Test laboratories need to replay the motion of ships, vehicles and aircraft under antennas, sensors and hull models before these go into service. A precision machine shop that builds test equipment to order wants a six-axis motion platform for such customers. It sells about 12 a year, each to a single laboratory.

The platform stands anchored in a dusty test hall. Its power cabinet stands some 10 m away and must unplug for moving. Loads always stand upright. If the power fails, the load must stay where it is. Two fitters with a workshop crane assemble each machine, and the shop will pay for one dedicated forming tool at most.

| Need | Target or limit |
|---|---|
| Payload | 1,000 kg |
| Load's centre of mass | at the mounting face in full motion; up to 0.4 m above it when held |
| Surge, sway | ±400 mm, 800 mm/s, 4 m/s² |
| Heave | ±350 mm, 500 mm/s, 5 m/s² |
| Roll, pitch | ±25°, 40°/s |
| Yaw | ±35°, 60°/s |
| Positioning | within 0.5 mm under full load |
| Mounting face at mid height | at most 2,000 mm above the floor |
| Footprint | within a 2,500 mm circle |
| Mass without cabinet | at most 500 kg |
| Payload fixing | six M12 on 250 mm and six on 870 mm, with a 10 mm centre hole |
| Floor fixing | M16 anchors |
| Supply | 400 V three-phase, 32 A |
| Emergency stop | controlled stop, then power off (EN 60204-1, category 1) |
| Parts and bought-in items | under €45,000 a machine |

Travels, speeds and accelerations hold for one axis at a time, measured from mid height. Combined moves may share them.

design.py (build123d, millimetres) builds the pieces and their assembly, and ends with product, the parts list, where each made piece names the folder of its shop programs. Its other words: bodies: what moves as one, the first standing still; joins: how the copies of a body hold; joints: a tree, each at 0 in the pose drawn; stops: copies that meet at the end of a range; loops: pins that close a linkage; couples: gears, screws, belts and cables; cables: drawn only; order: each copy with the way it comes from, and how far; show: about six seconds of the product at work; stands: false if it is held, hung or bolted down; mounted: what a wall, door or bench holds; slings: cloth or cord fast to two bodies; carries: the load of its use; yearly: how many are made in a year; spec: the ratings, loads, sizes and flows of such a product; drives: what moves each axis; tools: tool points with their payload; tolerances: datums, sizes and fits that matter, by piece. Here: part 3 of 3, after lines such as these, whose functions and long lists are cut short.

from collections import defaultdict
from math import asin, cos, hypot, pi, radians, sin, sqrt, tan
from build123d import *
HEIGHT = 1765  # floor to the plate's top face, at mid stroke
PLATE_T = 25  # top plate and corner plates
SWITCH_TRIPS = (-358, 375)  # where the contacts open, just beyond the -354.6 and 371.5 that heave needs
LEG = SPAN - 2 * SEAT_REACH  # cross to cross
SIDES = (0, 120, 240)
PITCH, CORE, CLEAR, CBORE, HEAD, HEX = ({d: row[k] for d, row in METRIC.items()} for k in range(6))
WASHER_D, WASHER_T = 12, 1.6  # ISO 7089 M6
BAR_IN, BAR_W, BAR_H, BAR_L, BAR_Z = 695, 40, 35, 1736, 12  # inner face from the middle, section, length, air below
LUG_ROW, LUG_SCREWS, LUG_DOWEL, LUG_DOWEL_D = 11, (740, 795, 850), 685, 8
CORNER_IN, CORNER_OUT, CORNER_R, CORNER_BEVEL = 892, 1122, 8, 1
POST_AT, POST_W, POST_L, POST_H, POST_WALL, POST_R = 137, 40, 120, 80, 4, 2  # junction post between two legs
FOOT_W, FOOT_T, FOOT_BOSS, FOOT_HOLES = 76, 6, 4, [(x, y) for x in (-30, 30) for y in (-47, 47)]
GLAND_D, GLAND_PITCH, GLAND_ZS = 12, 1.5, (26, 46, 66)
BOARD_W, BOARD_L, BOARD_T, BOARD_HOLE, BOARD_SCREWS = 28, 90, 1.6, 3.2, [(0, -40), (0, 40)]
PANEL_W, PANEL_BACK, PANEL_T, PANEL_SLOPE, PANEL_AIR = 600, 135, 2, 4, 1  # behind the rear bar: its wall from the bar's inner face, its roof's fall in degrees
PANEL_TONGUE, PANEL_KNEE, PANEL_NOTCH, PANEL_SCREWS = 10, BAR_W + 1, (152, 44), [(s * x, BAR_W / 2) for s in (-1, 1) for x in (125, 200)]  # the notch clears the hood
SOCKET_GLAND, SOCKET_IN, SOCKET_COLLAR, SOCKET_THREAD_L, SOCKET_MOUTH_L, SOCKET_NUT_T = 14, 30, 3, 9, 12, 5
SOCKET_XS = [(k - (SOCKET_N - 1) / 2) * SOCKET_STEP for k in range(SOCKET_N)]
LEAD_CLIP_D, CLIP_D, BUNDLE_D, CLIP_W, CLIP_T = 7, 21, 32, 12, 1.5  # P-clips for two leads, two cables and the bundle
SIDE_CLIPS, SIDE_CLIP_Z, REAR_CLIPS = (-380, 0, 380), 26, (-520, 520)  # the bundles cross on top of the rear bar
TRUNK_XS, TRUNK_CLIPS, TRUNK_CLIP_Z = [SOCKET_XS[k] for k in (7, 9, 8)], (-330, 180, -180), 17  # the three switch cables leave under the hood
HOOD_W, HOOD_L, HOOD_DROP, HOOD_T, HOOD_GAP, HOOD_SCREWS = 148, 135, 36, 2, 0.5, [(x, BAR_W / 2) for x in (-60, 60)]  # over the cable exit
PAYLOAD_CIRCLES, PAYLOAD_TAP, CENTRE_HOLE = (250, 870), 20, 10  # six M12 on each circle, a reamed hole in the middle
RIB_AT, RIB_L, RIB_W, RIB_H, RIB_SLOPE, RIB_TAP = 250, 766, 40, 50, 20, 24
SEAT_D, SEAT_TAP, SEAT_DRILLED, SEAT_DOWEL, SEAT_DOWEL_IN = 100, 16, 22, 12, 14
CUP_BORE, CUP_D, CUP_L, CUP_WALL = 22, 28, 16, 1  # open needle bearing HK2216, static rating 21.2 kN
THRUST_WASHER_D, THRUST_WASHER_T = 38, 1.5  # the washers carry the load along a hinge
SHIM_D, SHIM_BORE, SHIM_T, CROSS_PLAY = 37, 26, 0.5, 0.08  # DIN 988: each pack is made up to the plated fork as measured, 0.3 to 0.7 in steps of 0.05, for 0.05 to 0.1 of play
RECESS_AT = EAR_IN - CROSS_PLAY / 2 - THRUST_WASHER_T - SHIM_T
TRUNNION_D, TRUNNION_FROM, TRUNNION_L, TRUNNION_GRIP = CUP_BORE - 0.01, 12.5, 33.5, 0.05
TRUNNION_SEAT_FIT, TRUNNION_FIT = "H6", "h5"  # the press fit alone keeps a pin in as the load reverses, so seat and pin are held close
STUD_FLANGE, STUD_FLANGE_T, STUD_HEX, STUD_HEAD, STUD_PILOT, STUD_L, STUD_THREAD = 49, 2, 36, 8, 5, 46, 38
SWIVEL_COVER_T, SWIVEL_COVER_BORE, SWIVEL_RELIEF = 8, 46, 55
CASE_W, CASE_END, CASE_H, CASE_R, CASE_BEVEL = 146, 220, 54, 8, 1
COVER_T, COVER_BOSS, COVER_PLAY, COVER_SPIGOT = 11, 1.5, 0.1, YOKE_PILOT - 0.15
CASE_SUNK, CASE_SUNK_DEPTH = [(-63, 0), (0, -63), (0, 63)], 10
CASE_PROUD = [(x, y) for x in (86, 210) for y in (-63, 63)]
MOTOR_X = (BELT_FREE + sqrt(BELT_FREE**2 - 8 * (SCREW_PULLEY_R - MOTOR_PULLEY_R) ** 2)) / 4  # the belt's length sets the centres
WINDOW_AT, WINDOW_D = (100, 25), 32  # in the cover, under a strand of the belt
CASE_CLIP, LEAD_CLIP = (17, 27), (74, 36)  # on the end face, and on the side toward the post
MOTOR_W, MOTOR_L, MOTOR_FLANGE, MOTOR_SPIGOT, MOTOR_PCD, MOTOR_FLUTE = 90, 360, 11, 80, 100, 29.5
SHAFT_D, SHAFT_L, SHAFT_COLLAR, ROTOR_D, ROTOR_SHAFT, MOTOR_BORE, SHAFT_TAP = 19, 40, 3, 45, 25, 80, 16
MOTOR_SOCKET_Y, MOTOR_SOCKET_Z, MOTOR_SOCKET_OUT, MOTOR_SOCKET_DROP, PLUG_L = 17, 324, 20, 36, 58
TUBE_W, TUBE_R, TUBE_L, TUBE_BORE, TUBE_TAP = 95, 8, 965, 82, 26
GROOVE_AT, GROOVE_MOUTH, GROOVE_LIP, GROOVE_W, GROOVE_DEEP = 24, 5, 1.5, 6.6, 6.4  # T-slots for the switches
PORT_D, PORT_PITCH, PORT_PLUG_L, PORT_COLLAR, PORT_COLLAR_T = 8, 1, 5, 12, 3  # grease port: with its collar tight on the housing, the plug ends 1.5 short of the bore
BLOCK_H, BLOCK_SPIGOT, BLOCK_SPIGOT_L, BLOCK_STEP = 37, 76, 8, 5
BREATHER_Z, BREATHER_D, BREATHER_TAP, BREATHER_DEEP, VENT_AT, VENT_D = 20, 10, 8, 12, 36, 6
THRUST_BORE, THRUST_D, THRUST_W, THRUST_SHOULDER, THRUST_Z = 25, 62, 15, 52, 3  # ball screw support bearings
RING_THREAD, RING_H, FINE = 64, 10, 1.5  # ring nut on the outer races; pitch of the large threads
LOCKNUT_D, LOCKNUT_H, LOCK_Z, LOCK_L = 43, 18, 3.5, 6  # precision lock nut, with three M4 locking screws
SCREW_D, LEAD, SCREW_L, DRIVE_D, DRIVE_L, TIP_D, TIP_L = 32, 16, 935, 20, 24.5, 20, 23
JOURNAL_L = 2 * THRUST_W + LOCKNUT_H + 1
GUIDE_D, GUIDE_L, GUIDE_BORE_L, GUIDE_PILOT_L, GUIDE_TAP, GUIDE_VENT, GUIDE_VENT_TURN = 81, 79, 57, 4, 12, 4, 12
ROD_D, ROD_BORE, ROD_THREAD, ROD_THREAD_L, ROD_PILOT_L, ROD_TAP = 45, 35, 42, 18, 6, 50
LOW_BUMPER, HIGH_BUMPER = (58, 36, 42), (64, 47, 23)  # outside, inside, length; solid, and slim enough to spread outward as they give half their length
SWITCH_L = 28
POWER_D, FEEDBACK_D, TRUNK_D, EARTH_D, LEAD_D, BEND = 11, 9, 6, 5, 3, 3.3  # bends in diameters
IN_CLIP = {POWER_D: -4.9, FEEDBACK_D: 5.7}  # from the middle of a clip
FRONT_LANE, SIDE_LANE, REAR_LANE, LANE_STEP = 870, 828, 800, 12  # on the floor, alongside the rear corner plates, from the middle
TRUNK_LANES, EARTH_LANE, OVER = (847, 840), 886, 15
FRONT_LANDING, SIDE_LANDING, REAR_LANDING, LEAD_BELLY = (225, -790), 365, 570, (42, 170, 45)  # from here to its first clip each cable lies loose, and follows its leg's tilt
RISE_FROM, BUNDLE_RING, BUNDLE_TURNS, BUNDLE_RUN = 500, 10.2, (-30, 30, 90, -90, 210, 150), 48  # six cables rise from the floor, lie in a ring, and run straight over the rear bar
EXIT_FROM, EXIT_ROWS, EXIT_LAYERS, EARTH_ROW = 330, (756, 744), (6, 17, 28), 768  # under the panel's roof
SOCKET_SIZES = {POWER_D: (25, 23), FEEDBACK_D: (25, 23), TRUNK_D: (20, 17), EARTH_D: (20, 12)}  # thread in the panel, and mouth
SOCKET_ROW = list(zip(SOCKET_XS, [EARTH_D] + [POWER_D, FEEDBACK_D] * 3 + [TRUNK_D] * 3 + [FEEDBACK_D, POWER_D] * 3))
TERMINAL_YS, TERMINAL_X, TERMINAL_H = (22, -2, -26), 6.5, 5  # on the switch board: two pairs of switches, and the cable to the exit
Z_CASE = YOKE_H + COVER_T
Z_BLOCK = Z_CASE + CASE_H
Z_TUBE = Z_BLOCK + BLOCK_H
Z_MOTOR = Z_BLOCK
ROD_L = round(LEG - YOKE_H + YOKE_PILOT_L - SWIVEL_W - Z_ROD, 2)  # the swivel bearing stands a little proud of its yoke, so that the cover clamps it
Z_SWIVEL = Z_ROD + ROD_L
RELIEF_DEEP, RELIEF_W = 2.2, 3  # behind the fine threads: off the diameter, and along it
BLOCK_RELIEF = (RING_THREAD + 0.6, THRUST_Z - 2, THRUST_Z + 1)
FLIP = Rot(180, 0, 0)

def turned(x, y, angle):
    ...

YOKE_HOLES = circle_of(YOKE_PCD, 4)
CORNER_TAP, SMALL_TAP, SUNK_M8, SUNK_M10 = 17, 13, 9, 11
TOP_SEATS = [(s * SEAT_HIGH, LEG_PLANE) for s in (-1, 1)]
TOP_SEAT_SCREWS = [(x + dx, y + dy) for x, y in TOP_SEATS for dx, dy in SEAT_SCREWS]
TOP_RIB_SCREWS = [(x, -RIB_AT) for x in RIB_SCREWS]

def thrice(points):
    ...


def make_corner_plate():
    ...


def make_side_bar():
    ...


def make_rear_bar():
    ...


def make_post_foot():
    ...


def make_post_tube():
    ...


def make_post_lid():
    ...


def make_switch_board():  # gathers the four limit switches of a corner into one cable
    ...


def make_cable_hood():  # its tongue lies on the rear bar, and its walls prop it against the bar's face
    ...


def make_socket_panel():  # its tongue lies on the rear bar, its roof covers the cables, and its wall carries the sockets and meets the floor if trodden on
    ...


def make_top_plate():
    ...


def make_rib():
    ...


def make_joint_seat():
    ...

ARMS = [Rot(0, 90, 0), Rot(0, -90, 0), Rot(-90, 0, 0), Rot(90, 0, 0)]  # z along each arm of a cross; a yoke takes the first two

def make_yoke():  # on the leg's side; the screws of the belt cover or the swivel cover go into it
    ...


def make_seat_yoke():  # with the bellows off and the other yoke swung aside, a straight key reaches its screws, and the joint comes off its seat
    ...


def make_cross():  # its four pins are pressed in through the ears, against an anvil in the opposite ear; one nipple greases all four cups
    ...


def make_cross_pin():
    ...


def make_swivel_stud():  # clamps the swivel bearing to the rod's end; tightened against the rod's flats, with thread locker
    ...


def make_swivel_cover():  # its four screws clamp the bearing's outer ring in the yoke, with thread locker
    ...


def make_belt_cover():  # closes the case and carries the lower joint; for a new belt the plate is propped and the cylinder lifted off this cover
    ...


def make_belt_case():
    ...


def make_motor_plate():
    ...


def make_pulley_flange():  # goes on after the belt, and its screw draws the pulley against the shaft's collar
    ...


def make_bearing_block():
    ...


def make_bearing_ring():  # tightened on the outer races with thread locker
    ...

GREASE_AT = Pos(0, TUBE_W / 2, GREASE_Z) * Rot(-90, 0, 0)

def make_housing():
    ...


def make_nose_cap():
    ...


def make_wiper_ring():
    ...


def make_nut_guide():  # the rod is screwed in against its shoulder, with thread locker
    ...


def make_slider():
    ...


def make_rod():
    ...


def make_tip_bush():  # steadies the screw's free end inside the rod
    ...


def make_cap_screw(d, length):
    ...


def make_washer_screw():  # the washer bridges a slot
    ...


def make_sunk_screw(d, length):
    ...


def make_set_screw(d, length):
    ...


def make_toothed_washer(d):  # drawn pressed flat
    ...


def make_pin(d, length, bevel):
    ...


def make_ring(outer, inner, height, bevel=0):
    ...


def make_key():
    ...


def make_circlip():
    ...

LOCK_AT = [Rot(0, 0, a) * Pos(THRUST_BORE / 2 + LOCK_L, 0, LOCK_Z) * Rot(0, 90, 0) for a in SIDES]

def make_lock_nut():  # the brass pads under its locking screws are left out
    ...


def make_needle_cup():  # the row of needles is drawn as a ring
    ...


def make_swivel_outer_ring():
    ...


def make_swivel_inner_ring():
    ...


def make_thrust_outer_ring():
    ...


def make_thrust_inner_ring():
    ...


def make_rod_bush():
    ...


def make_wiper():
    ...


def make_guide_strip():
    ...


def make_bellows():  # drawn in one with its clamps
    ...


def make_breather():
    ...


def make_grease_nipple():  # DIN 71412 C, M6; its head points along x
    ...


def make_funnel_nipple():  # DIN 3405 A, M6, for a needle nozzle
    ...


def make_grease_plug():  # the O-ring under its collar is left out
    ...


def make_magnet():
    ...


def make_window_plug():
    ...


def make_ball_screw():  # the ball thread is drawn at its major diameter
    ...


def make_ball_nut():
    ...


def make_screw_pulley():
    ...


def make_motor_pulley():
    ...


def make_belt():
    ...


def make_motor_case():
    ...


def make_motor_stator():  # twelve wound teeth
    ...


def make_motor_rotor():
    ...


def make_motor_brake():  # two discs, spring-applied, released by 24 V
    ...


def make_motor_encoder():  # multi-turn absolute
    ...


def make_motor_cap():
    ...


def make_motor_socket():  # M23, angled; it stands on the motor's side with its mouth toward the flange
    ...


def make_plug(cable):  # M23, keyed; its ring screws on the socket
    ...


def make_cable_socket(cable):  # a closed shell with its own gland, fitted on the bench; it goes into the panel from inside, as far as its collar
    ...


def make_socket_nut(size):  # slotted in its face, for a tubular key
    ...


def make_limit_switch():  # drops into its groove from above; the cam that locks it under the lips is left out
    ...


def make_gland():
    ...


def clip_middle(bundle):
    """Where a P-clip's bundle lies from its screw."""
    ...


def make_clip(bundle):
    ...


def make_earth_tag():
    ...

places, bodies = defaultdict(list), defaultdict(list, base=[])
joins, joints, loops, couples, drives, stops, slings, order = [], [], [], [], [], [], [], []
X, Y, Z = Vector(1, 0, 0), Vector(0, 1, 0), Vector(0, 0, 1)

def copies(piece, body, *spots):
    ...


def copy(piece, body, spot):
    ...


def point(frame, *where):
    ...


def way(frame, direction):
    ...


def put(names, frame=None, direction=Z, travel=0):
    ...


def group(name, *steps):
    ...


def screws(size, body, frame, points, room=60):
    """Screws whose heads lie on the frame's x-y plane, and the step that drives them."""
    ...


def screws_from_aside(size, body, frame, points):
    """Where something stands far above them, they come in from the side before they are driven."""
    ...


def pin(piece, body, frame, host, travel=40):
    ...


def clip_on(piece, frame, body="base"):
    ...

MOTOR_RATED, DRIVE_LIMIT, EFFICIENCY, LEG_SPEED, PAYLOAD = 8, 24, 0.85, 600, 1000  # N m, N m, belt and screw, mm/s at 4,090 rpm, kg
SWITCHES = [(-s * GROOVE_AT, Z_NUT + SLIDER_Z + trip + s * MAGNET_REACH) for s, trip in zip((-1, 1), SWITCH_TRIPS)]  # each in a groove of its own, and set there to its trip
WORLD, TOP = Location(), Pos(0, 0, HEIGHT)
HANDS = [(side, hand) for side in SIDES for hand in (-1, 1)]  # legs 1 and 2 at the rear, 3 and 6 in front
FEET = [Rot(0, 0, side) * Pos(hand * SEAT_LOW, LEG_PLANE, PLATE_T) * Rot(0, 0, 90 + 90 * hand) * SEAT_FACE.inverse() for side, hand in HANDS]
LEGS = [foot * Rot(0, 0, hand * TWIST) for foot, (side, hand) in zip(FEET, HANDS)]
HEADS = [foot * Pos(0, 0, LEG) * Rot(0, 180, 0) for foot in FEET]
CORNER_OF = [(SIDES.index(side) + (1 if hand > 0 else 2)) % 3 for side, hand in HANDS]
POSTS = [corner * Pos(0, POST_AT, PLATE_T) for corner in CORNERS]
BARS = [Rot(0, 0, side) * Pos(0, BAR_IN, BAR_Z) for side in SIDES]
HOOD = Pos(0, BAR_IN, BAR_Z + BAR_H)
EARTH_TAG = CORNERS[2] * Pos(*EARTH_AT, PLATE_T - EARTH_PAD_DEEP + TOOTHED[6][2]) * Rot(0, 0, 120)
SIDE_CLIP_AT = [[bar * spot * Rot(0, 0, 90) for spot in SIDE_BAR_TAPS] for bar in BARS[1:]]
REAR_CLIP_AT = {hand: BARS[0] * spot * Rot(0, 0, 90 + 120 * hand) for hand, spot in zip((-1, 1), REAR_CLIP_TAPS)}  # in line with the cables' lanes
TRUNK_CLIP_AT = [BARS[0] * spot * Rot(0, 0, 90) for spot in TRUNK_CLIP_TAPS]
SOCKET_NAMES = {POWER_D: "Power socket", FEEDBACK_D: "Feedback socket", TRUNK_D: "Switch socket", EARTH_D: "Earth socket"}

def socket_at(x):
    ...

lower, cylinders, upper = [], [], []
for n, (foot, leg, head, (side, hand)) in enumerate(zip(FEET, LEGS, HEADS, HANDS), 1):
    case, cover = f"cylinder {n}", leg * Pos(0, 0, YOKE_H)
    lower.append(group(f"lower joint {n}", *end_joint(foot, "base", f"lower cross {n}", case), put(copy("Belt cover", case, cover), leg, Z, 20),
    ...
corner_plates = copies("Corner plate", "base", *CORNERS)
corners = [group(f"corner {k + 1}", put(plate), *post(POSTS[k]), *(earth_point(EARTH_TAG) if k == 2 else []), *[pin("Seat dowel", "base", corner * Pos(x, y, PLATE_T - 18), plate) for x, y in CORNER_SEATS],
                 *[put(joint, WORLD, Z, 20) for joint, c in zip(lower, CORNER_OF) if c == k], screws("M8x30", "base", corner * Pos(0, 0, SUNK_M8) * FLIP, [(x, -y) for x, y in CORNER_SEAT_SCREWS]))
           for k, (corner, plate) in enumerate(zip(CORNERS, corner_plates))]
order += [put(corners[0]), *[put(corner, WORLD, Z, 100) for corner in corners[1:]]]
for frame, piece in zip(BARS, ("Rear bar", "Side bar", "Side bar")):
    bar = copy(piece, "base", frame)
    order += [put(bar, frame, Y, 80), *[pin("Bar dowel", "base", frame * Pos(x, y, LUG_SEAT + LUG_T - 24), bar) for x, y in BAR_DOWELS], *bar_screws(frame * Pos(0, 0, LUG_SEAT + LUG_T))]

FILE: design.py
for n, leg in enumerate(LEGS, 1):
    order += [put(cylinders[n - 1], leg, Z, 30), screws("M8x55", f"cylinder {n}", leg * Pos(0, 0, Z_BLOCK - CASE_SUNK_DEPTH), CASE_SUNK), screws("M6x65", f"cylinder {n}", leg * Pos(0, 0, Z_BLOCK), CASE_PROUD, MOTOR_L + 60),
              put(upper[n - 1], leg, Z, 25), *screws_from_aside("M8x20", f"swivel {n}", FEET[n - 1] * Pos(0, 0, Z_SWIVEL - SWIVEL_COVER_T) * FLIP, YOKE_HOLES)]
top_plate = copy("Top plate", "plate", TOP)
platform = group("platform", put(top_plate), put(copies("Rib", "plate", *[Rot(0, 0, side) * Pos(0, -RIB_AT, HEIGHT - PLATE_T) for side in SIDES]), WORLD, -Z, 30),
                 screws("M10x35", "plate", TOP * Pos(0, 0, -SUNK_M10), thrice(TOP_RIB_SCREWS)),
                 *[pin("Seat dowel", "plate", TOP * Pos(x, y, 18 - PLATE_T) * FLIP, top_plate) for x, y in thrice(TOP_SEATS)])
order += [put(platform, WORLD, Z, 100), screws("M8x30", "plate", TOP * Pos(0, 0, -SUNK_M8), thrice(TOP_SEAT_SCREWS))]
# The cables are laid last, with their connectors on, and come out again by their clips and their sockets' nuts.
panel = group("socket panel", put(copy("Socket panel", "base", HOOD)), put([copy(SOCKET_NAMES[d], "base", socket_at(x)) for x, d in SOCKET_ROW], WORLD, -Y, 30),
              put([copy(f"Socket nut M{SOCKET_SIZES[d][0]}", "base", socket_at(x) * Pos(0, 0, PANEL_T)) for x, d in SOCKET_ROW], WORLD, Y, 30))
order += [*[step for row in SIDE_CLIP_AT for spot in row for step in clip_on("Cable clip", spot)], *[step for spot in REAR_CLIP_AT.values() for step in clip_on("Bundle clip", spot)],
          *[step for spot in TRUNK_CLIP_AT for step in clip_on("Lead clip", spot)], put(copy("Cable hood", "base", HOOD), WORLD, Z, 60), screws("M5x12", "base", HOOD * Pos(0, 0, HOOD_T), HOOD_SCREWS),
          put(panel, WORLD, Z, 60), screws("M5x12", "base", HOOD * Pos(0, 0, PANEL_T), PANEL_SCREWS)]


# ---------------------------------------------------------------- cables
def stop_at(body, frame, where, direction):
    return [body, point(frame, *where), way(frame, Vector(direction).normalized())]


def laid(body, frame, d, *corners):
    """A cable's way along straight lines, with a bend of the least radius at each corner."""
    corners = [Vector(c) for c in corners]
    runs = [(b - a).normalized() for a, b in zip(corners, corners[1:])]
    marks = [(corners[0], runs[0])]
    for corner, before, after in zip(corners[1:], runs, runs[1:]):
        reach = BEND * d * tan(radians(before.get_angle(after)) / 2)
        marks += [(corner - before * reach, before), (corner + after * reach, after)]
    return [stop_at(body, frame, where, direction) for where, direction in [*marks, (corners[-1], runs[-1])]]


def on_lane(lane, hand, y, z):
    """Where the lane beside the left (-1) or right (1) rear corner plate passes y."""
    return hand * (lane - y / 2) / cos(radians(30)), y, z


def along_side_bar(hand, d, across, up):
    """From the front corner through the three clips of a side bar; it ends heading for the rear corner."""
    middle = clip_middle(CLIP_D)
    return [stop_at("base", BARS[1 if hand < 0 else 2], (-hand * x, across - middle.Z, SIDE_CLIP_Z + middle.X + up), (-hand, 0, 0)) for x in SIDE_CLIPS]


def lane_start(lane, hand):
    """The y at which a cable that comes along a side bar meets a lane."""
    return lane - BAR_IN + clip_middle(CLIP_D).Z


def into_socket(x):
    return [stop_at("base", socket_at(x), (0, 0, z - SOCKET_IN), Z) for z in (0, SOCKET_GLAND)]


def to_exit(hand, k):
    """Over the rear bar, through the bundle clip that takes any pull, and under the panel's roof to the k-th motor socket from that end."""
    across, up = turned(BUNDLE_RING, 0, BUNDLE_TURNS[k])
    middle, row, layer = clip_middle(BUNDLE_D) + (-across, 0, up), EXIT_ROWS[k // 3], EXIT_LAYERS[k % 3]
    x = SOCKET_XS[1 + k if hand < 0 else -1 - k]
    return [*[stop_at("base", REAR_CLIP_AT[hand], middle + hand * back * Y, -hand * Y) for back in (BUNDLE_RUN, -CLIP_W / 2)],
            *[stop_at("base", WORLD, (along, row, layer), -hand * X) for along in (hand * EXIT_FROM, x + hand * (point(socket_at(x), 0, 0, -SOCKET_IN).Y - row))], *into_socket(x)]

def motor_cable(n, d):
    k, leg, case = int(d == FEEDBACK_D), LEGS[n - 1], f"cylinder {n}"
    hand, middle, floor = (1 if leg.position.X > 0 else -1), clip_middle(CLIP_D), d / 2 + 0.2
    pair, lane = [(2, REAR_LANE), (2, REAR_LANE), (0, FRONT_LANE), (1, SIDE_LANE), (1, SIDE_LANE), (0, FRONT_LANE)][n - 1]
    lane, plug = lane - k * LANE_STEP, (MOTOR_X + MOTOR_W / 2 + MOTOR_SOCKET_OUT, (2 * k - 1) * MOTOR_SOCKET_Y)
    mouth, clip = Z_MOTOR + MOTOR_SOCKET_Z - MOTOR_SOCKET_DROP - PLUG_L, (CASE_END + middle.Z, CASE_CLIP[0] + middle.X + IN_CLIP[d])
    marks = [stop_at(case, leg, where, -Z) for where in ((*plug, mouth + 22), (*plug, mouth), (*clip, Z_BLOCK), (*clip, Z_CASE + CASE_CLIP[1] - CLIP_W / 2))]
    if pair == 0:
        turn = on_lane(lane, hand, lane_start(lane, hand), floor)
        marks += [stop_at("base", WORLD, (hand * FRONT_LANDING[0], FRONT_LANDING[1] + k * LANE_STEP, OVER), (hand, 0.3, 0)), *along_side_bar(hand, d, 0, IN_CLIP[d])]
        marks += laid("base", WORLD, d, (turn[0] - hand * 50, turn[1] - 50 * sqrt(3), floor), turn, on_lane(lane, hand, RISE_FROM, floor))
    else:
        marks += [stop_at("base", WORLD, on_lane(lane, hand, y, floor), (-hand, sqrt(3), 0)) for y in ((SIDE_LANDING, RISE_FROM) if pair == 1 else (REAR_LANDING,))]
    return {"d": d, "finish": "green rubber" if k else "orange rubber", "through": marks + to_exit(hand, 2 * pair + k)}


def switch_lead(n, k):
    """Down its groove, over the belt case, through its clip, and in a loop through a gland of the post to the board."""
    leg, case, hand, (x, z), post = LEGS[n - 1], f"cylinder {n}", HANDS[n - 1][1], SWITCHES[k], POSTS[CORNER_OF[n - 1]]
    middle = clip_middle(LEAD_CLIP_D)
    groove, face, across, top = GROOVE_DEEP / 2 - TUBE_W / 2, -TUBE_W / 2 - 3 - 3.5 * k, LEAD_CLIP[0] + middle.X + 3.5 * k - 1.75, Z_BLOCK + LEAD_D / 2 + 0.5
    edge, row, gland, side = hand * (CASE_W / 2 + middle.Z), TERMINAL_YS[hand > 0], FOOT_T + GLAND_ZS[hand > 0], 2 * k - 1
    board = FOOT_T + FOOT_BOSS + BOARD_T + TERMINAL_H
    return {"d": LEAD_D, "finish": "black rubber", "through": [
        *[stop_at(case, leg, (x, groove, height), -Z) for height in (z - SWITCH_L / 2, Z_TUBE + 30)],
        *laid(case, leg, LEAD_D, (x, face, Z_TUBE + 3), (x, face, top), (across, face, top), (across, edge, top), (across, edge, Z_CASE + LEAD_CLIP[1] - CLIP_W / 2)),
        stop_at("base", post, (hand * LEAD_BELLY[0] + side * 2, LEAD_BELLY[1], gland + LEAD_BELLY[2]), (-hand * 0.25, 0, -1)),
        *[stop_at("base", post, (side * 1.6, y, gland), -Y) for y in (POST_L / 2 + 26, POST_L / 2 - 8)],
        *laid("base", post, LEAD_D, (side * TERMINAL_X, row + 11, gland), (side * TERMINAL_X, row, gland), (side * TERMINAL_X, row, board))[1:]]}


def switch_trunk(k):
    """From a corner's board through its clip, and under the hood and the rear bar to its socket; its bare end is threaded through from the panel."""
    post, hand, lane, floor, x = POSTS[k], (-1, 1, -1)[k], TRUNK_LANES[k > 0], TRUNK_D / 2 + 0.2, TRUNK_XS[k]
    gland, row = FOOT_T + GLAND_ZS[2], BAR_IN - 5 - 7 * (k > 0)
    drop = CORNER_OUT - POST_AT - TRUNK_LANES[1]
    inside = [(0, TERMINAL_YS[2], FOOT_T + FOOT_BOSS + BOARD_T + TERMINAL_H), (0, TERMINAL_YS[2], gland), (0, drop, gland), (0, drop, floor - PLATE_T)]
    marks = laid("base", post, TRUNK_D, *inside, ((-1, 1, -1)[k] * 60, drop, floor - PLATE_T))
    if k == 0:
        turn = on_lane(lane, hand, lane_start(lane, hand), floor)
        marks += along_side_bar(hand, TRUNK_D, -7.2, 0.4)
        marks += laid("base", WORLD, TRUNK_D, (turn[0] - hand * 50, turn[1] - 50 * sqrt(3), floor), turn, on_lane(lane, hand, 500, floor))
    over, clip = on_lane(lane, hand, row, OVER), point(TRUNK_CLIP_AT[k], clip_middle(LEAD_CLIP_D))
    return {"d": TRUNK_D, "finish": "black rubber", "through": [
        *marks, *laid("base", WORLD, TRUNK_D, on_lane(lane, hand, row - 40, OVER), over, (over[0] - hand * 100, row, OVER)),
        *[stop_at("base", WORLD, where, (-hand, 0, 0)) for where in ((clip.X + hand * 70, row, floor), clip + hand * CLIP_W / 2 * X, clip - hand * CLIP_W / 2 * X)],
        *laid("base", WORLD, TRUNK_D, (clip.X - hand * 70, row, floor), (x, row, floor), (x, BAR_IN + BAR_W + 5, floor)), *into_socket(x)]}


def earth_wire():
    """Its flat tag passes under the rear bar."""
    floor, x = EARTH_D / 2 + 0.2, SOCKET_XS[0]
    return {"d": EARTH_D, "finish": "#b9c22a rubber", "through": [
        stop_at("base", EARTH_TAG, (26, 0, 3.4), X),
        *laid("base", WORLD, EARTH_D, on_lane(EARTH_LANE, -1, BAR_IN - 15, floor), on_lane(EARTH_LANE, -1, EARTH_ROW, floor), (-PANEL_W / 2, EARTH_ROW, floor)), *into_socket(x)]}


# The cabinet stands apart and is left out; its 10 m machine cables plug into the sealed sockets on the panel behind the rear bar. No live terminal lies on the frame.
# Rails: 400 V three-phase, 32 A, from the mains isolator to the six servo drives (560 V link, 8 A rated and 24 A peak each);
#        24 V, 10 A, from the cabinet's supply to the brakes (6 x 1.1 A) and the limit switches (12 x 10 mA, fused on each board).
# Motor n: drive n, orange cable (4 x 1.5 mm2, with earth) to Power socket n. Brake n: the brake output of drive n, a pair of 1 mm2 in the same cable.
# Encoder n and its motor's thermistor: the feedback input of drive n, green cable to Feedback socket n.
# Limit switches: a black lead each to the board in their corner's post, and a six-core cable from there to a Switch socket and the drives' limit inputs.
# Stop button and fence: two channels to the cabinet's safety relay, which ramps the drives down, drops the brakes and opens the drives' contactor.
# A limit switch, a drive's fault or a leg 5 mm off its course does the same to all six, so that no leg runs on alone.
# Earth: 6 mm2 yellow-green from the Earth socket to a bare spot face on a corner plate; toothed washers bond the bars and the other plates to it.
#        Each motor is earthed through its own cable. The moving plate carries nothing electric.
cables = [*[motor_cable(n, d) for n in range(1, 7) for d in (POWER_D, FEEDBACK_D)], *[switch_lead(n, k) for n in range(1, 7) for k in (0, 1)],
          *[switch_trunk(k) for k in range(3)], earth_wire()]


PLATE_TRAVELS, TILT_MOST = (460, 460, 400, 30, 30, 40), 17  # x, y, z, roll, pitch, yaw, each on its own; the lower joints' tilt


def pose(x=0, y=0, z=0, roll=0, pitch=0, yaw=0):
    """The six strokes that put the plate there; it turns about the middle of its top face.

    In work the controller commands poses, never single strokes, and refuses those that fail the three limits below.
    Within them the legs stay far from any singular pose, the upper joints tilt 45 degrees at most, and the belt cases stay clear of the floor by 24.
    A leg that runs away stops within 50 of its course, where they still clear it by 18.
    """
    move = Pos(x, y, z) * TOP * Rot(roll, pitch, yaw) * TOP.inverse()
    legs = [(move * head).position - foot.position for foot, head in zip(FEET, HEADS)]
    assert hypot(*[value / travel for value, travel in zip((x, y, z, roll, pitch, yaw), PLATE_TRAVELS)]) <= 1, "the travels together are too large"
    assert all(SWITCH_TRIPS[0] < leg.length - LEG < SWITCH_TRIPS[1] for leg in legs), "a leg would reach its switch"
    assert all(leg.get_angle(way(foot, Z)) <= TILT_MOST for leg, foot in zip(legs, FEET)), "a lower joint would tilt too far"
    return {f"leg {n}": round(leg.length - LEG, 1) for n, leg in enumerate(legs, 1)}


SCREW_SIZES = [(3, 8), (4, 10), (5, 12), (5, 90), (6, 12), (6, 16), (6, 65), (8, 20), (8, 25), (8, 30), (8, 35), (8, 55), (10, 35)]


def placed(piece, shape):
    return [spot * shape for spot in places[piece]]


if __name__ == "__main__":
    assembly = Compound(children=[
        *placed("Corner plate", make_corner_plate()),  # Corner plate
        *placed("Side bar", make_side_bar()),  # Side bar
        *placed("Rear bar", make_rear_bar()),  # Rear bar
        *placed("Post foot", make_post_foot()),  # Post foot
        *placed("Post tube", make_post_tube()),  # Post tube
        *placed("Post lid", make_post_lid()),  # Post lid
        *placed("Switch board", make_switch_board()),  # Switch board
        *placed("Cable hood", make_cable_hood()),  # Cable hood
        *placed("Socket panel", make_socket_panel()),  # Socket panel
        *placed("Top plate", make_top_plate()),  # Top plate
        *placed("Rib", make_rib()),  # Rib
        *placed("Joint seat", make_joint_seat()),  # Joint seat
        *placed("Yoke", make_yoke()),  # Yoke
        *placed("Seat yoke", make_seat_yoke()),  # Seat yoke
        *placed("Cross", make_cross()),  # Cross
        *placed("Cross pin", make_cross_pin()),  # Cross pin
        *placed("Swivel stud", make_swivel_stud()),  # Swivel stud
        *placed("Swivel cover", make_swivel_cover()),  # Swivel cover
        *placed("Belt cover", make_belt_cover()),  # Belt cover
        *placed("Belt case", make_belt_case()),  # Belt case
        *placed("Motor plate", make_motor_plate()),  # Motor plate
        *placed("Pulley flange", make_pulley_flange()),  # Pulley flange
        *placed("Bearing block", make_bearing_block()),  # Bearing block
        *placed("Bearing ring", make_bearing_ring()),  # Bearing ring
        *placed("Housing", make_housing()),  # Housing
        *placed("Nose cap", make_nose_cap()),  # Nose cap
        *placed("Wiper ring", make_wiper_ring()),  # Wiper ring
        *placed("Nut guide", make_nut_guide()),  # Nut guide
        *placed("Slider", make_slider()),  # Slider
        *placed("Rod", make_rod()),  # Rod
        *placed("Tip bush", make_tip_bush()),  # Tip bush
        *placed("Lower bumper", make_ring(*LOW_BUMPER)),  # Lower bumper
        *placed("Upper bumper", make_ring(*HIGH_BUMPER)),  # Upper bumper
        *placed("Bellows", make_bellows()),  # Bellows
        *placed("Needle cup", make_needle_cup()),  # Needle cup
        *placed("Thrust washer", make_ring(THRUST_WASHER_D, CUP_BORE + 0.2, THRUST_WASHER_T, 0.3)),  # Thrust washer
        *placed("Shim", make_ring(SHIM_D, SHIM_BORE, SHIM_T)),  # Shim
        *placed("Swivel bearing outer ring", make_swivel_outer_ring()),  # Swivel bearing outer ring
        *placed("Swivel bearing inner ring", make_swivel_inner_ring()),  # Swivel bearing inner ring
        *placed("Thrust bearing outer ring", make_thrust_outer_ring()),  # Thrust bearing outer ring
        *placed("Thrust bearing inner ring", make_thrust_inner_ring()),  # Thrust bearing inner ring
        *placed("Lock nut", make_lock_nut()),  # Lock nut
        *placed("Ball screw", make_ball_screw()),  # Ball screw
        *placed("Ball nut", make_ball_nut()),  # Ball nut
        *placed("Guide strip", make_guide_strip()),  # Guide strip
        *placed("Rod bush", make_rod_bush()),  # Rod bush
        *placed("Wiper", make_wiper()),  # Wiper
        *placed("Breather", make_breather()),  # Breather
        *placed("Grease plug", make_grease_plug()),  # Grease plug
        *placed("Grease nipple", make_grease_nipple()),  # Grease nipple
        *placed("Funnel nipple", make_funnel_nipple()),  # Funnel nipple
        *placed("Window plug", make_window_plug()),  # Window plug
        *placed("Magnet", make_magnet()),  # Magnet
        *placed("Limit switch", make_limit_switch()),  # Limit switch
        *placed("Screw pulley", make_screw_pulley()),  # Screw pulley
        *placed("Motor pulley", make_motor_pulley()),  # Motor pulley
        *placed("Belt", make_belt()),  # Belt
        *placed("Motor case", make_motor_case()),  # Motor case
        *placed("Motor stator", make_motor_stator()),  # Motor stator
        *placed("Motor rotor", make_motor_rotor()),  # Motor rotor
        *placed("Motor brake", make_motor_brake()),  # Motor brake
        *placed("Motor encoder", make_motor_encoder()),  # Motor encoder
        *placed("Motor cap", make_motor_cap()),  # Motor cap
        *placed("Motor socket", make_motor_socket()),  # Motor socket
        *placed("Power plug", make_plug(POWER_D)),  # Power plug
        *placed("Feedback plug", make_plug(FEEDBACK_D)),  # Feedback plug
        *placed("Power socket", make_cable_socket(POWER_D)),  # Power socket
        *placed("Feedback socket", make_cable_socket(FEEDBACK_D)),  # Feedback socket
        *placed("Switch socket", make_cable_socket(TRUNK_D)),  # Switch socket
        *placed("Earth socket", make_cable_socket(EARTH_D)),  # Earth socket
        *placed("Socket nut M25", make_socket_nut(25)),  # Socket nut M25
        *placed("Socket nut M20", make_socket_nut(20)),  # Socket nut M20
        *placed("Cable gland", make_gland()),  # Cable gland
        *placed("Lead clip", make_clip(LEAD_CLIP_D)),  # Lead clip
        *placed("Cable clip", make_clip(CLIP_D)),  # Cable clip
        *placed("Bundle clip", make_clip(BUNDLE_D)),  # Bundle clip
        *placed("Earth tag", make_earth_tag()),  # Earth tag
        *placed("Key", make_key()),  # Key
        *placed("Circlip", make_circlip()),  # Circlip
        *placed("Pulley washer", make_ring(24, 8.4, 2)),  # Pulley washer
        *placed("Seat dowel", make_pin(SEAT_DOWEL, 30, 1.2)),  # Seat dowel
        *placed("Bar dowel", make_pin(LUG_DOWEL_D, 24, 0.8)),  # Bar dowel
        *placed("Toothed washer M6", make_toothed_washer(6)),  # Toothed washer M6
        *placed("Toothed washer M8", make_toothed_washer(8)),  # Toothed washer M8
        *placed("Washer screw", make_washer_screw()),  # Washer screw
        *placed("Lock screw", make_set_screw(4, LOCK_L)),  # Lock screw
        *placed("Jack screw", make_cap_screw(5, 25)),  # Jack screw
        *placed("Sunk screw M6x20", make_sunk_screw(6, 20)),  # Sunk screw M6x20
        *placed("Sunk screw M8x25", make_sunk_screw(8, 25)),  # Sunk screw M8x25
        *placed("Sunk screw M8x70", make_sunk_screw(8, 70)),  # Sunk screw M8x70
        *placed("Screw M3x8", make_cap_screw(3, 8)),  # Screw M3x8
        *placed("Screw M4x10", make_cap_screw(4, 10)),  # Screw M4x10
        *placed("Screw M5x12", make_cap_screw(5, 12)),  # Screw M5x12
        *placed("Screw M5x90", make_cap_screw(5, 90)),  # Screw M5x90
        *placed("Screw M6x12", make_cap_screw(6, 12)),  # Screw M6x12
        *placed("Screw M6x16", make_cap_screw(6, 16)),  # Screw M6x16
        *placed("Screw M6x20", make_cap_screw(6, 20)),  # Screw M6x20
        *placed("Screw M6x65", make_cap_screw(6, 65)),  # Screw M6x65
        *placed("Screw M8x20", make_cap_screw(8, 20)),  # Screw M8x20
        *placed("Screw M8x25", make_cap_screw(8, 25)),  # Screw M8x25
        *placed("Screw M8x30", make_cap_screw(8, 30)),  # Screw M8x30
        *placed("Screw M8x35", make_cap_screw(8, 35)),  # Screw M8x35
        *placed("Screw M8x55", make_cap_screw(8, 55)),  # Screw M8x55
        *placed("Screw M10x35", make_cap_screw(10, 35)),  # Screw M10x35
    ])


def thread(male, d, pitch, start, end):
    ends = [[0, 0, z] if isinstance(z, (int, float)) else list(z) for z in (start, end)]
    return {"male": male, "d": d, "pitch": pitch, "from": ends[0], "to": ends[1]}


def panel_thread(cable):
    return thread(True, SOCKET_SIZES[cable][0], FINE, 0, SOCKET_THREAD_L)


def made(name, material, finish, *threads):
    return {name: {"folder": name.lower().replace(" ", "_"), "material": material, "finish": finish, **({"threads": list(threads)} if threads else {})}}


def bought(name, unit, material, finish, grams, *threads, **more):
    return {name: {"bought": unit, "material": material, "finish": finish, "grams": grams, **({"threads": list(threads)} if threads else {}), **more}}


ALU, STEEL, SILVER = "aluminium 6061-T6", "alloy steel 42CrMo4", "anodised aluminium"
MOTOR = "brushless servo motor 400 V, frame 90, 8 N m, 30 N m peak, 4500 rpm, with 24 V 20 N m holding brake and multi-turn absolute encoder"
BALL_SCREW = f"rolled ball screw and nut {SCREW_D} x {LEAD}, thread {SCREW_L} long, ends machined, flange counterbored for M6, 25 kN, 55 kN static"
THRUST = "ball screw support bearing 25TAC62 DDG, contact seals on both sides, angular contact 60 degrees, 25 x 62 x 15"  # the seals keep the screw's grease off the belt
SWIVEL = "crossed roller bearing RB4010, sealed, 40 x 65 x 10"

product = {
    "name": "Six-axis motion platform, 1,000 kg",
    "yearly": 12,
    "pieces": {
        **made("Corner plate", ALU, SILVER), **made("Side bar", ALU, SILVER), **made("Rear bar", ALU, SILVER),
        **made("Post foot", ALU, SILVER), **made("Post tube", "aluminium 6063-T6", SILVER), **made("Post lid", ALU, SILVER),
        **made("Switch board", "FR4", "green"), **made("Cable hood", "aluminium 5052-H32", SILVER), **made("Socket panel", "aluminium 5052-H32", SILVER),
        **made("Top plate", ALU, SILVER), **made("Rib", ALU, SILVER), **made("Joint seat", ALU, SILVER),
        **made("Yoke", STEEL, "zinc steel"), **made("Seat yoke", STEEL, "zinc steel"), **made("Cross", STEEL, "blackened steel"), **made("Cross pin", "bearing steel 100Cr6", "ground steel"),
        **made("Swivel stud", STEEL, "blackened steel", thread(True, STUD_THREAD, FINE, -STUD_L, -STUD_PILOT - RELIEF_W)),
        **made("Swivel cover", "steel C45", "zinc steel"),
        **made("Belt cover", ALU, SILVER, thread(False, WINDOW_D, FINE, (*WINDOW_AT, 0), (*WINDOW_AT, COVER_T + COVER_BOSS))),
        **made("Belt case", ALU, SILVER), **made("Motor plate", ALU, SILVER), **made("Pulley flange", "steel C45", "blackened steel"),
        **made("Bearing block", ALU, SILVER, thread(False, RING_THREAD, FINE, -BLOCK_SPIGOT_L, BLOCK_RELIEF[1])),
        **made("Bearing ring", "steel C45", "blackened steel", thread(True, RING_THREAD, FINE, 0, RING_H - 3)),
        **made("Housing", "aluminium 6063-T6", SILVER, thread(False, PORT_D, PORT_PITCH, GREASE_AT.position, point(GREASE_AT, 0, 0, (TUBE_BORE - TUBE_W) / 2))),
        **made("Nose cap", ALU, SILVER), **made("Wiper ring", ALU, SILVER),
        **made("Nut guide", ALU, "aluminium", thread(False, ROD_THREAD, FINE, GUIDE_BORE_L, GUIDE_L - GUIDE_PILOT_L)),
        **made("Slider", "acetal (POM)", "white plastic"),
        **made("Rod", "steel C45", "chrome", thread(True, ROD_THREAD, FINE, 0, ROD_THREAD_L - RELIEF_W), thread(False, STUD_THREAD, FINE, ROD_L - ROD_TAP, ROD_L - ROD_PILOT_L)),
        **made("Tip bush", "acetal (POM)", "white plastic"),
        **bought("Lower bumper", "solid polyurethane ring buffer 58 x 36 x 42, 95 Shore A, 350 J at 20 mm, 50 kN", "polyurethane rubber", "#d9c38a rubber", 82),
        **bought("Upper bumper", "solid polyurethane ring buffer 64 x 47 x 23, 95 Shore A, 210 J at 11.5 mm, 52 kN", "polyurethane rubber", "#d9c38a rubber", 41),
        **bought("Bellows", "joint bellows 95 x 159 x 140, four folds, wall 2, with two black worm-drive clamps DIN 3017, 90 to 110", "rubber CR", "black rubber", 290),
        **bought("Needle cup", "needle cup HK2216, open ends, 22 x 28 x 16", "bearing steel", "bright steel", 21),
        **bought("Shim", "shim rings DIN 988 26 x 37, a pack of 0.5 nominal", "steel", "bright steel", 2.1),
        **bought("Thrust washer", "composite thrust washer 22 x 38 x 1.5, steel backed, bronze and PTFE lined", "bronze and PTFE on steel", "bronze", 8),
        **bought("Swivel bearing outer ring", SWIVEL, "bearing steel", "ground steel", 93), **bought("Swivel bearing inner ring", SWIVEL, "bearing steel", "ground steel", 67),
        **bought("Thrust bearing outer ring", THRUST, "bearing steel", "ground steel", 125), **bought("Thrust bearing inner ring", THRUST, "bearing steel", "ground steel", 125),
        **bought("Lock nut", "precision lock nut M25 x 1.5, 43 x 18, for three radial locking screws", "steel", "blackened steel", 125, thread(False, THRUST_BORE, FINE, 0, LOCKNUT_H),
                 *[thread(False, 4, PITCH[4], point(spot, 0, 0, 3), point(spot, 0, 0, -LOCK_L)) for spot in LOCK_AT]),
        **bought("Ball screw", BALL_SCREW, "bearing steel", "bright steel", 5650, thread(True, THRUST_BORE, FINE, -JOURNAL_L, 1 - 2 * THRUST_W),
                 thread(False, 8, PITCH[8], -JOURNAL_L - DRIVE_L, PAYLOAD_TAP - JOURNAL_L - DRIVE_L)),
        **bought("Ball nut", BALL_SCREW, "bearing steel", "grey steel", 750),
        **bought("Guide strip", "guide strip 9.7 x 1.5, bronze-filled PTFE, cut from the roll", "PTFE", "#d8c88a plastic", 11, flexible=True),
        **bought("Rod bush", "composite plain bush 45 x 50 x 20, bronze and acetal lined, with oil hole", "steel", "bronze", 55),
        **bought("Wiper", "metal-cased rod wiper 45 x 55 x 7/10", "rubber NBR", "#3a55a8 rubber", 18),
        **bought("Breather", "sintered bronze breather M10 x 1", "sintered bronze", "brass", 14, thread(True, BREATHER_D, 1, -6, 0)),
        **bought("Grease nipple", "grease nipple M6, DIN 71412 C, 90 degrees", "zinc steel", "zinc steel", 8.3, thread(True, 6, PITCH[6], -5.5, 0)),
        **bought("Funnel nipple", "funnel grease nipple M6, DIN 3405 A", "brass", "brass", 2, thread(True, 6, PITCH[6], -5.5, 0)),
        **bought("Window plug", "blanking plug M32 x 1.5, with hexagon socket", "PA6", "grey plastic", 8, thread(True, WINDOW_D, FINE, -10, 0)),
        **bought("Grease plug", "collared blanking plug M8 x 1, thread 5 long, with captive O-ring and hexagon socket 4", "brass", "nickel", 4.5, thread(True, PORT_D, PORT_PITCH, -PORT_PLUG_L, 0)),
        **bought("Magnet", "block magnet NdFeB N35, 45 x 5 x 2, magnetised through its thickness", "NdFeB", "nickel", 3.4),
        **bought("Limit switch", "drop-in T-slot Hall limit switch 24 V 100 mA, PNP, normally closed, omnipolar, 2.8 mT through its sole, with its clamp and lead", "PA6", "dark grey plastic", 4),
        **bought("Screw pulley", "toothed pulley HTD 8M, 40 teeth, 30 wide, webbed, bore 20 H7 with keyway", "steel C45", "blackened steel", 760),
        **bought("Motor pulley", "toothed pulley HTD 8M, 22 teeth, 30 wide, one flange, bore 19 H7 with keyway", "steel C45", "blackened steel", 500),
        **bought("Belt", "toothed belt HTD 560-8M-30, 70 teeth", "rubber", "black rubber", 80, flexible=True),
        **bought("Motor case", MOTOR, "aluminium", "#2b2b2d paint", 2200), **bought("Motor stator", MOTOR, "electrical steel and copper", "copper", 4300),
        **bought("Motor rotor", MOTOR, "steel and magnets", "bright steel", 2600, thread(False, 6, PITCH[6], -SHAFT_L, SHAFT_TAP - SHAFT_L)), **bought("Motor brake", MOTOR, "steel", "zinc steel", 1400),
        **bought("Motor encoder", MOTOR, "aluminium", "dark grey plastic", 200), **bought("Motor cap", MOTOR, "aluminium", "#4560c8 paint", 80),
        **bought("Motor socket", MOTOR, "zinc", "nickel", 70, thread(True, 23, 1, (MOTOR_SOCKET_OUT, 0, -MOTOR_SOCKET_DROP), (MOTOR_SOCKET_OUT, 0, 12 - MOTOR_SOCKET_DROP))),
        **bought("Power plug", "M23 power plug, keyed, 6 poles, 630 V 30 A", "brass", "nickel", 110, thread(False, 23, 1, 0, 10)),
        **bought("Feedback plug", "M23 signal plug, keyed, 12 poles", "brass", "nickel", 100, thread(False, 23, 1, 0, 10)),
        **bought("Power socket", "M23 power panel socket with gland, rear mount M25, keyed, touch-proof, IP67, 6 poles, 630 V 30 A", "brass", "nickel", 110, panel_thread(POWER_D)),
        **bought("Feedback socket", "M23 signal panel socket with gland, rear mount M25, keyed, IP67, 12 poles", "brass", "nickel", 100, panel_thread(FEEDBACK_D)),
        **bought("Switch socket", "M17 signal panel socket with gland, rear mount M20, keyed, IP67, 8 poles", "brass", "nickel", 60, panel_thread(TRUNK_D)),
        **bought("Earth socket", "locking single-pole earth panel socket with gland, rear mount M20, 6 mm2", "brass", "#b9c22a plastic", 45, panel_thread(EARTH_D)),
        **bought("Socket nut M25", "slotted ring nut M25 x 1.5 for a panel socket", "brass", "nickel", 10, thread(False, 25, FINE, 0, SOCKET_NUT_T)),
        **bought("Socket nut M20", "slotted ring nut M20 x 1.5 for a panel socket", "brass", "nickel", 8, thread(False, 20, FINE, 0, SOCKET_NUT_T)),
        "Cable gland": {"bought": "GLAND M12", "finish": "grey plastic"},
        **bought("Lead clip", "cushioned cable clip 7, M5", "zinc steel", "zinc steel", 5),
        **bought("Cable clip", "cushioned cable clip 21, M5", "zinc steel", "zinc steel", 9), **bought("Bundle clip", "cushioned cable clip 32, M5", "zinc steel", "zinc steel", 13),
        **bought("Earth tag", "ring terminal M6 for 6 mm2 earth wire", "copper", "#b9c22a plastic", 2),
        "Key": {"bought": "parallel key DIN6885 A 6 x 6 x 20, steel C45", "material": "steel C45", "finish": "bright steel", "grams": 5.29},
        **bought("Circlip", "circlip DIN 471 for a shaft of 20", "spring steel", "blackened steel", 1.3),
        **bought("Pulley washer", "washer ISO 7093 M8, 24 x 2", "zinc steel", "zinc steel", 6),
        **bought("Toothed washer M6", "serrated lock washer DIN 6798 A 6.4", "stainless steel", "stainless steel", 0.4),
        **bought("Toothed washer M8", "serrated lock washer DIN 6798 A 8.4", "stainless steel", "stainless steel", 0.8),
        "Seat dowel": {"bought": "ISO2338 12x30"}, "Bar dowel": {"bought": "ISO2338 8x24"}, "Lock screw": {"bought": "ISO4026 M4x6"},
        "Jack screw": {"bought": "ISO4762 M5x25", "finish": "zinc steel"}, "Screw M6x20": {"bought": "ISO4762 M6x20", "finish": "zinc steel"},
        **{f"Sunk screw M{d}x{length}": {"bought": f"ISO10642 M{d}x{length}", "finish": "blackened steel"} for d, length in ((6, 20), (8, 25), (8, 70))},
        **bought("Washer screw", "socket screw M6 x 20 with captive washer 12 x 1.6", "steel", "zinc steel", 7.7, thread(True, 6, PITCH[6], WASHER_T - 20, 0)),
        **{f"Screw M{d}x{length}": {"bought": f"ISO4762 M{d}x{length}", "finish": "blackened steel"} for d, length in SCREW_SIZES},
    },
    "bodies": dict(bodies), "joins": joins, "joints": joints, "loops": loops, "couples": couples, "stops": stops, "drives": drives, "slings": slings, "cables": cables,
    "tools": [{"on": top_plate, "at": [0, 0, HEIGHT], "payload_kg": PAYLOAD}],
    "carries": [{"on": [top_plate], "newtons": round(PAYLOAD * 9.81)}],
    "stands": False, "mounted": corner_plates,  # the anchors belong to the floor
    "tolerances": {"Cross": {"features": [{"at": point(arm, 0, (TRUNNION_D - TRUNNION_GRIP) / 2, (TRUNNION_FROM + RECESS_AT) / 2), "size": TRUNNION_SEAT_FIT} for arm in ARMS]},
                   "Cross pin": {"features": [{"at": [0, TRUNNION_D / 2, TRUNNION_L / 2], "size": TRUNNION_FIT}]}},
    "order": order,
    "show": [{"move": pose(z=400), "seconds": 0.8}, {"move": pose(z=-400), "seconds": 1.4}, {"move": pose(x=460), "seconds": 0.8}, {"move": pose(y=-460), "seconds": 0.8},
             {"move": pose(roll=30), "seconds": 0.8}, {"move": pose(pitch=30), "seconds": 0.8}, {"move": pose(yaw=40), "seconds": 0.8}, {"move": pose(), "seconds": 0.6}],
    "spec": {"grams": 450000, "size": [None, None, HEIGHT], "volts": 400},
}
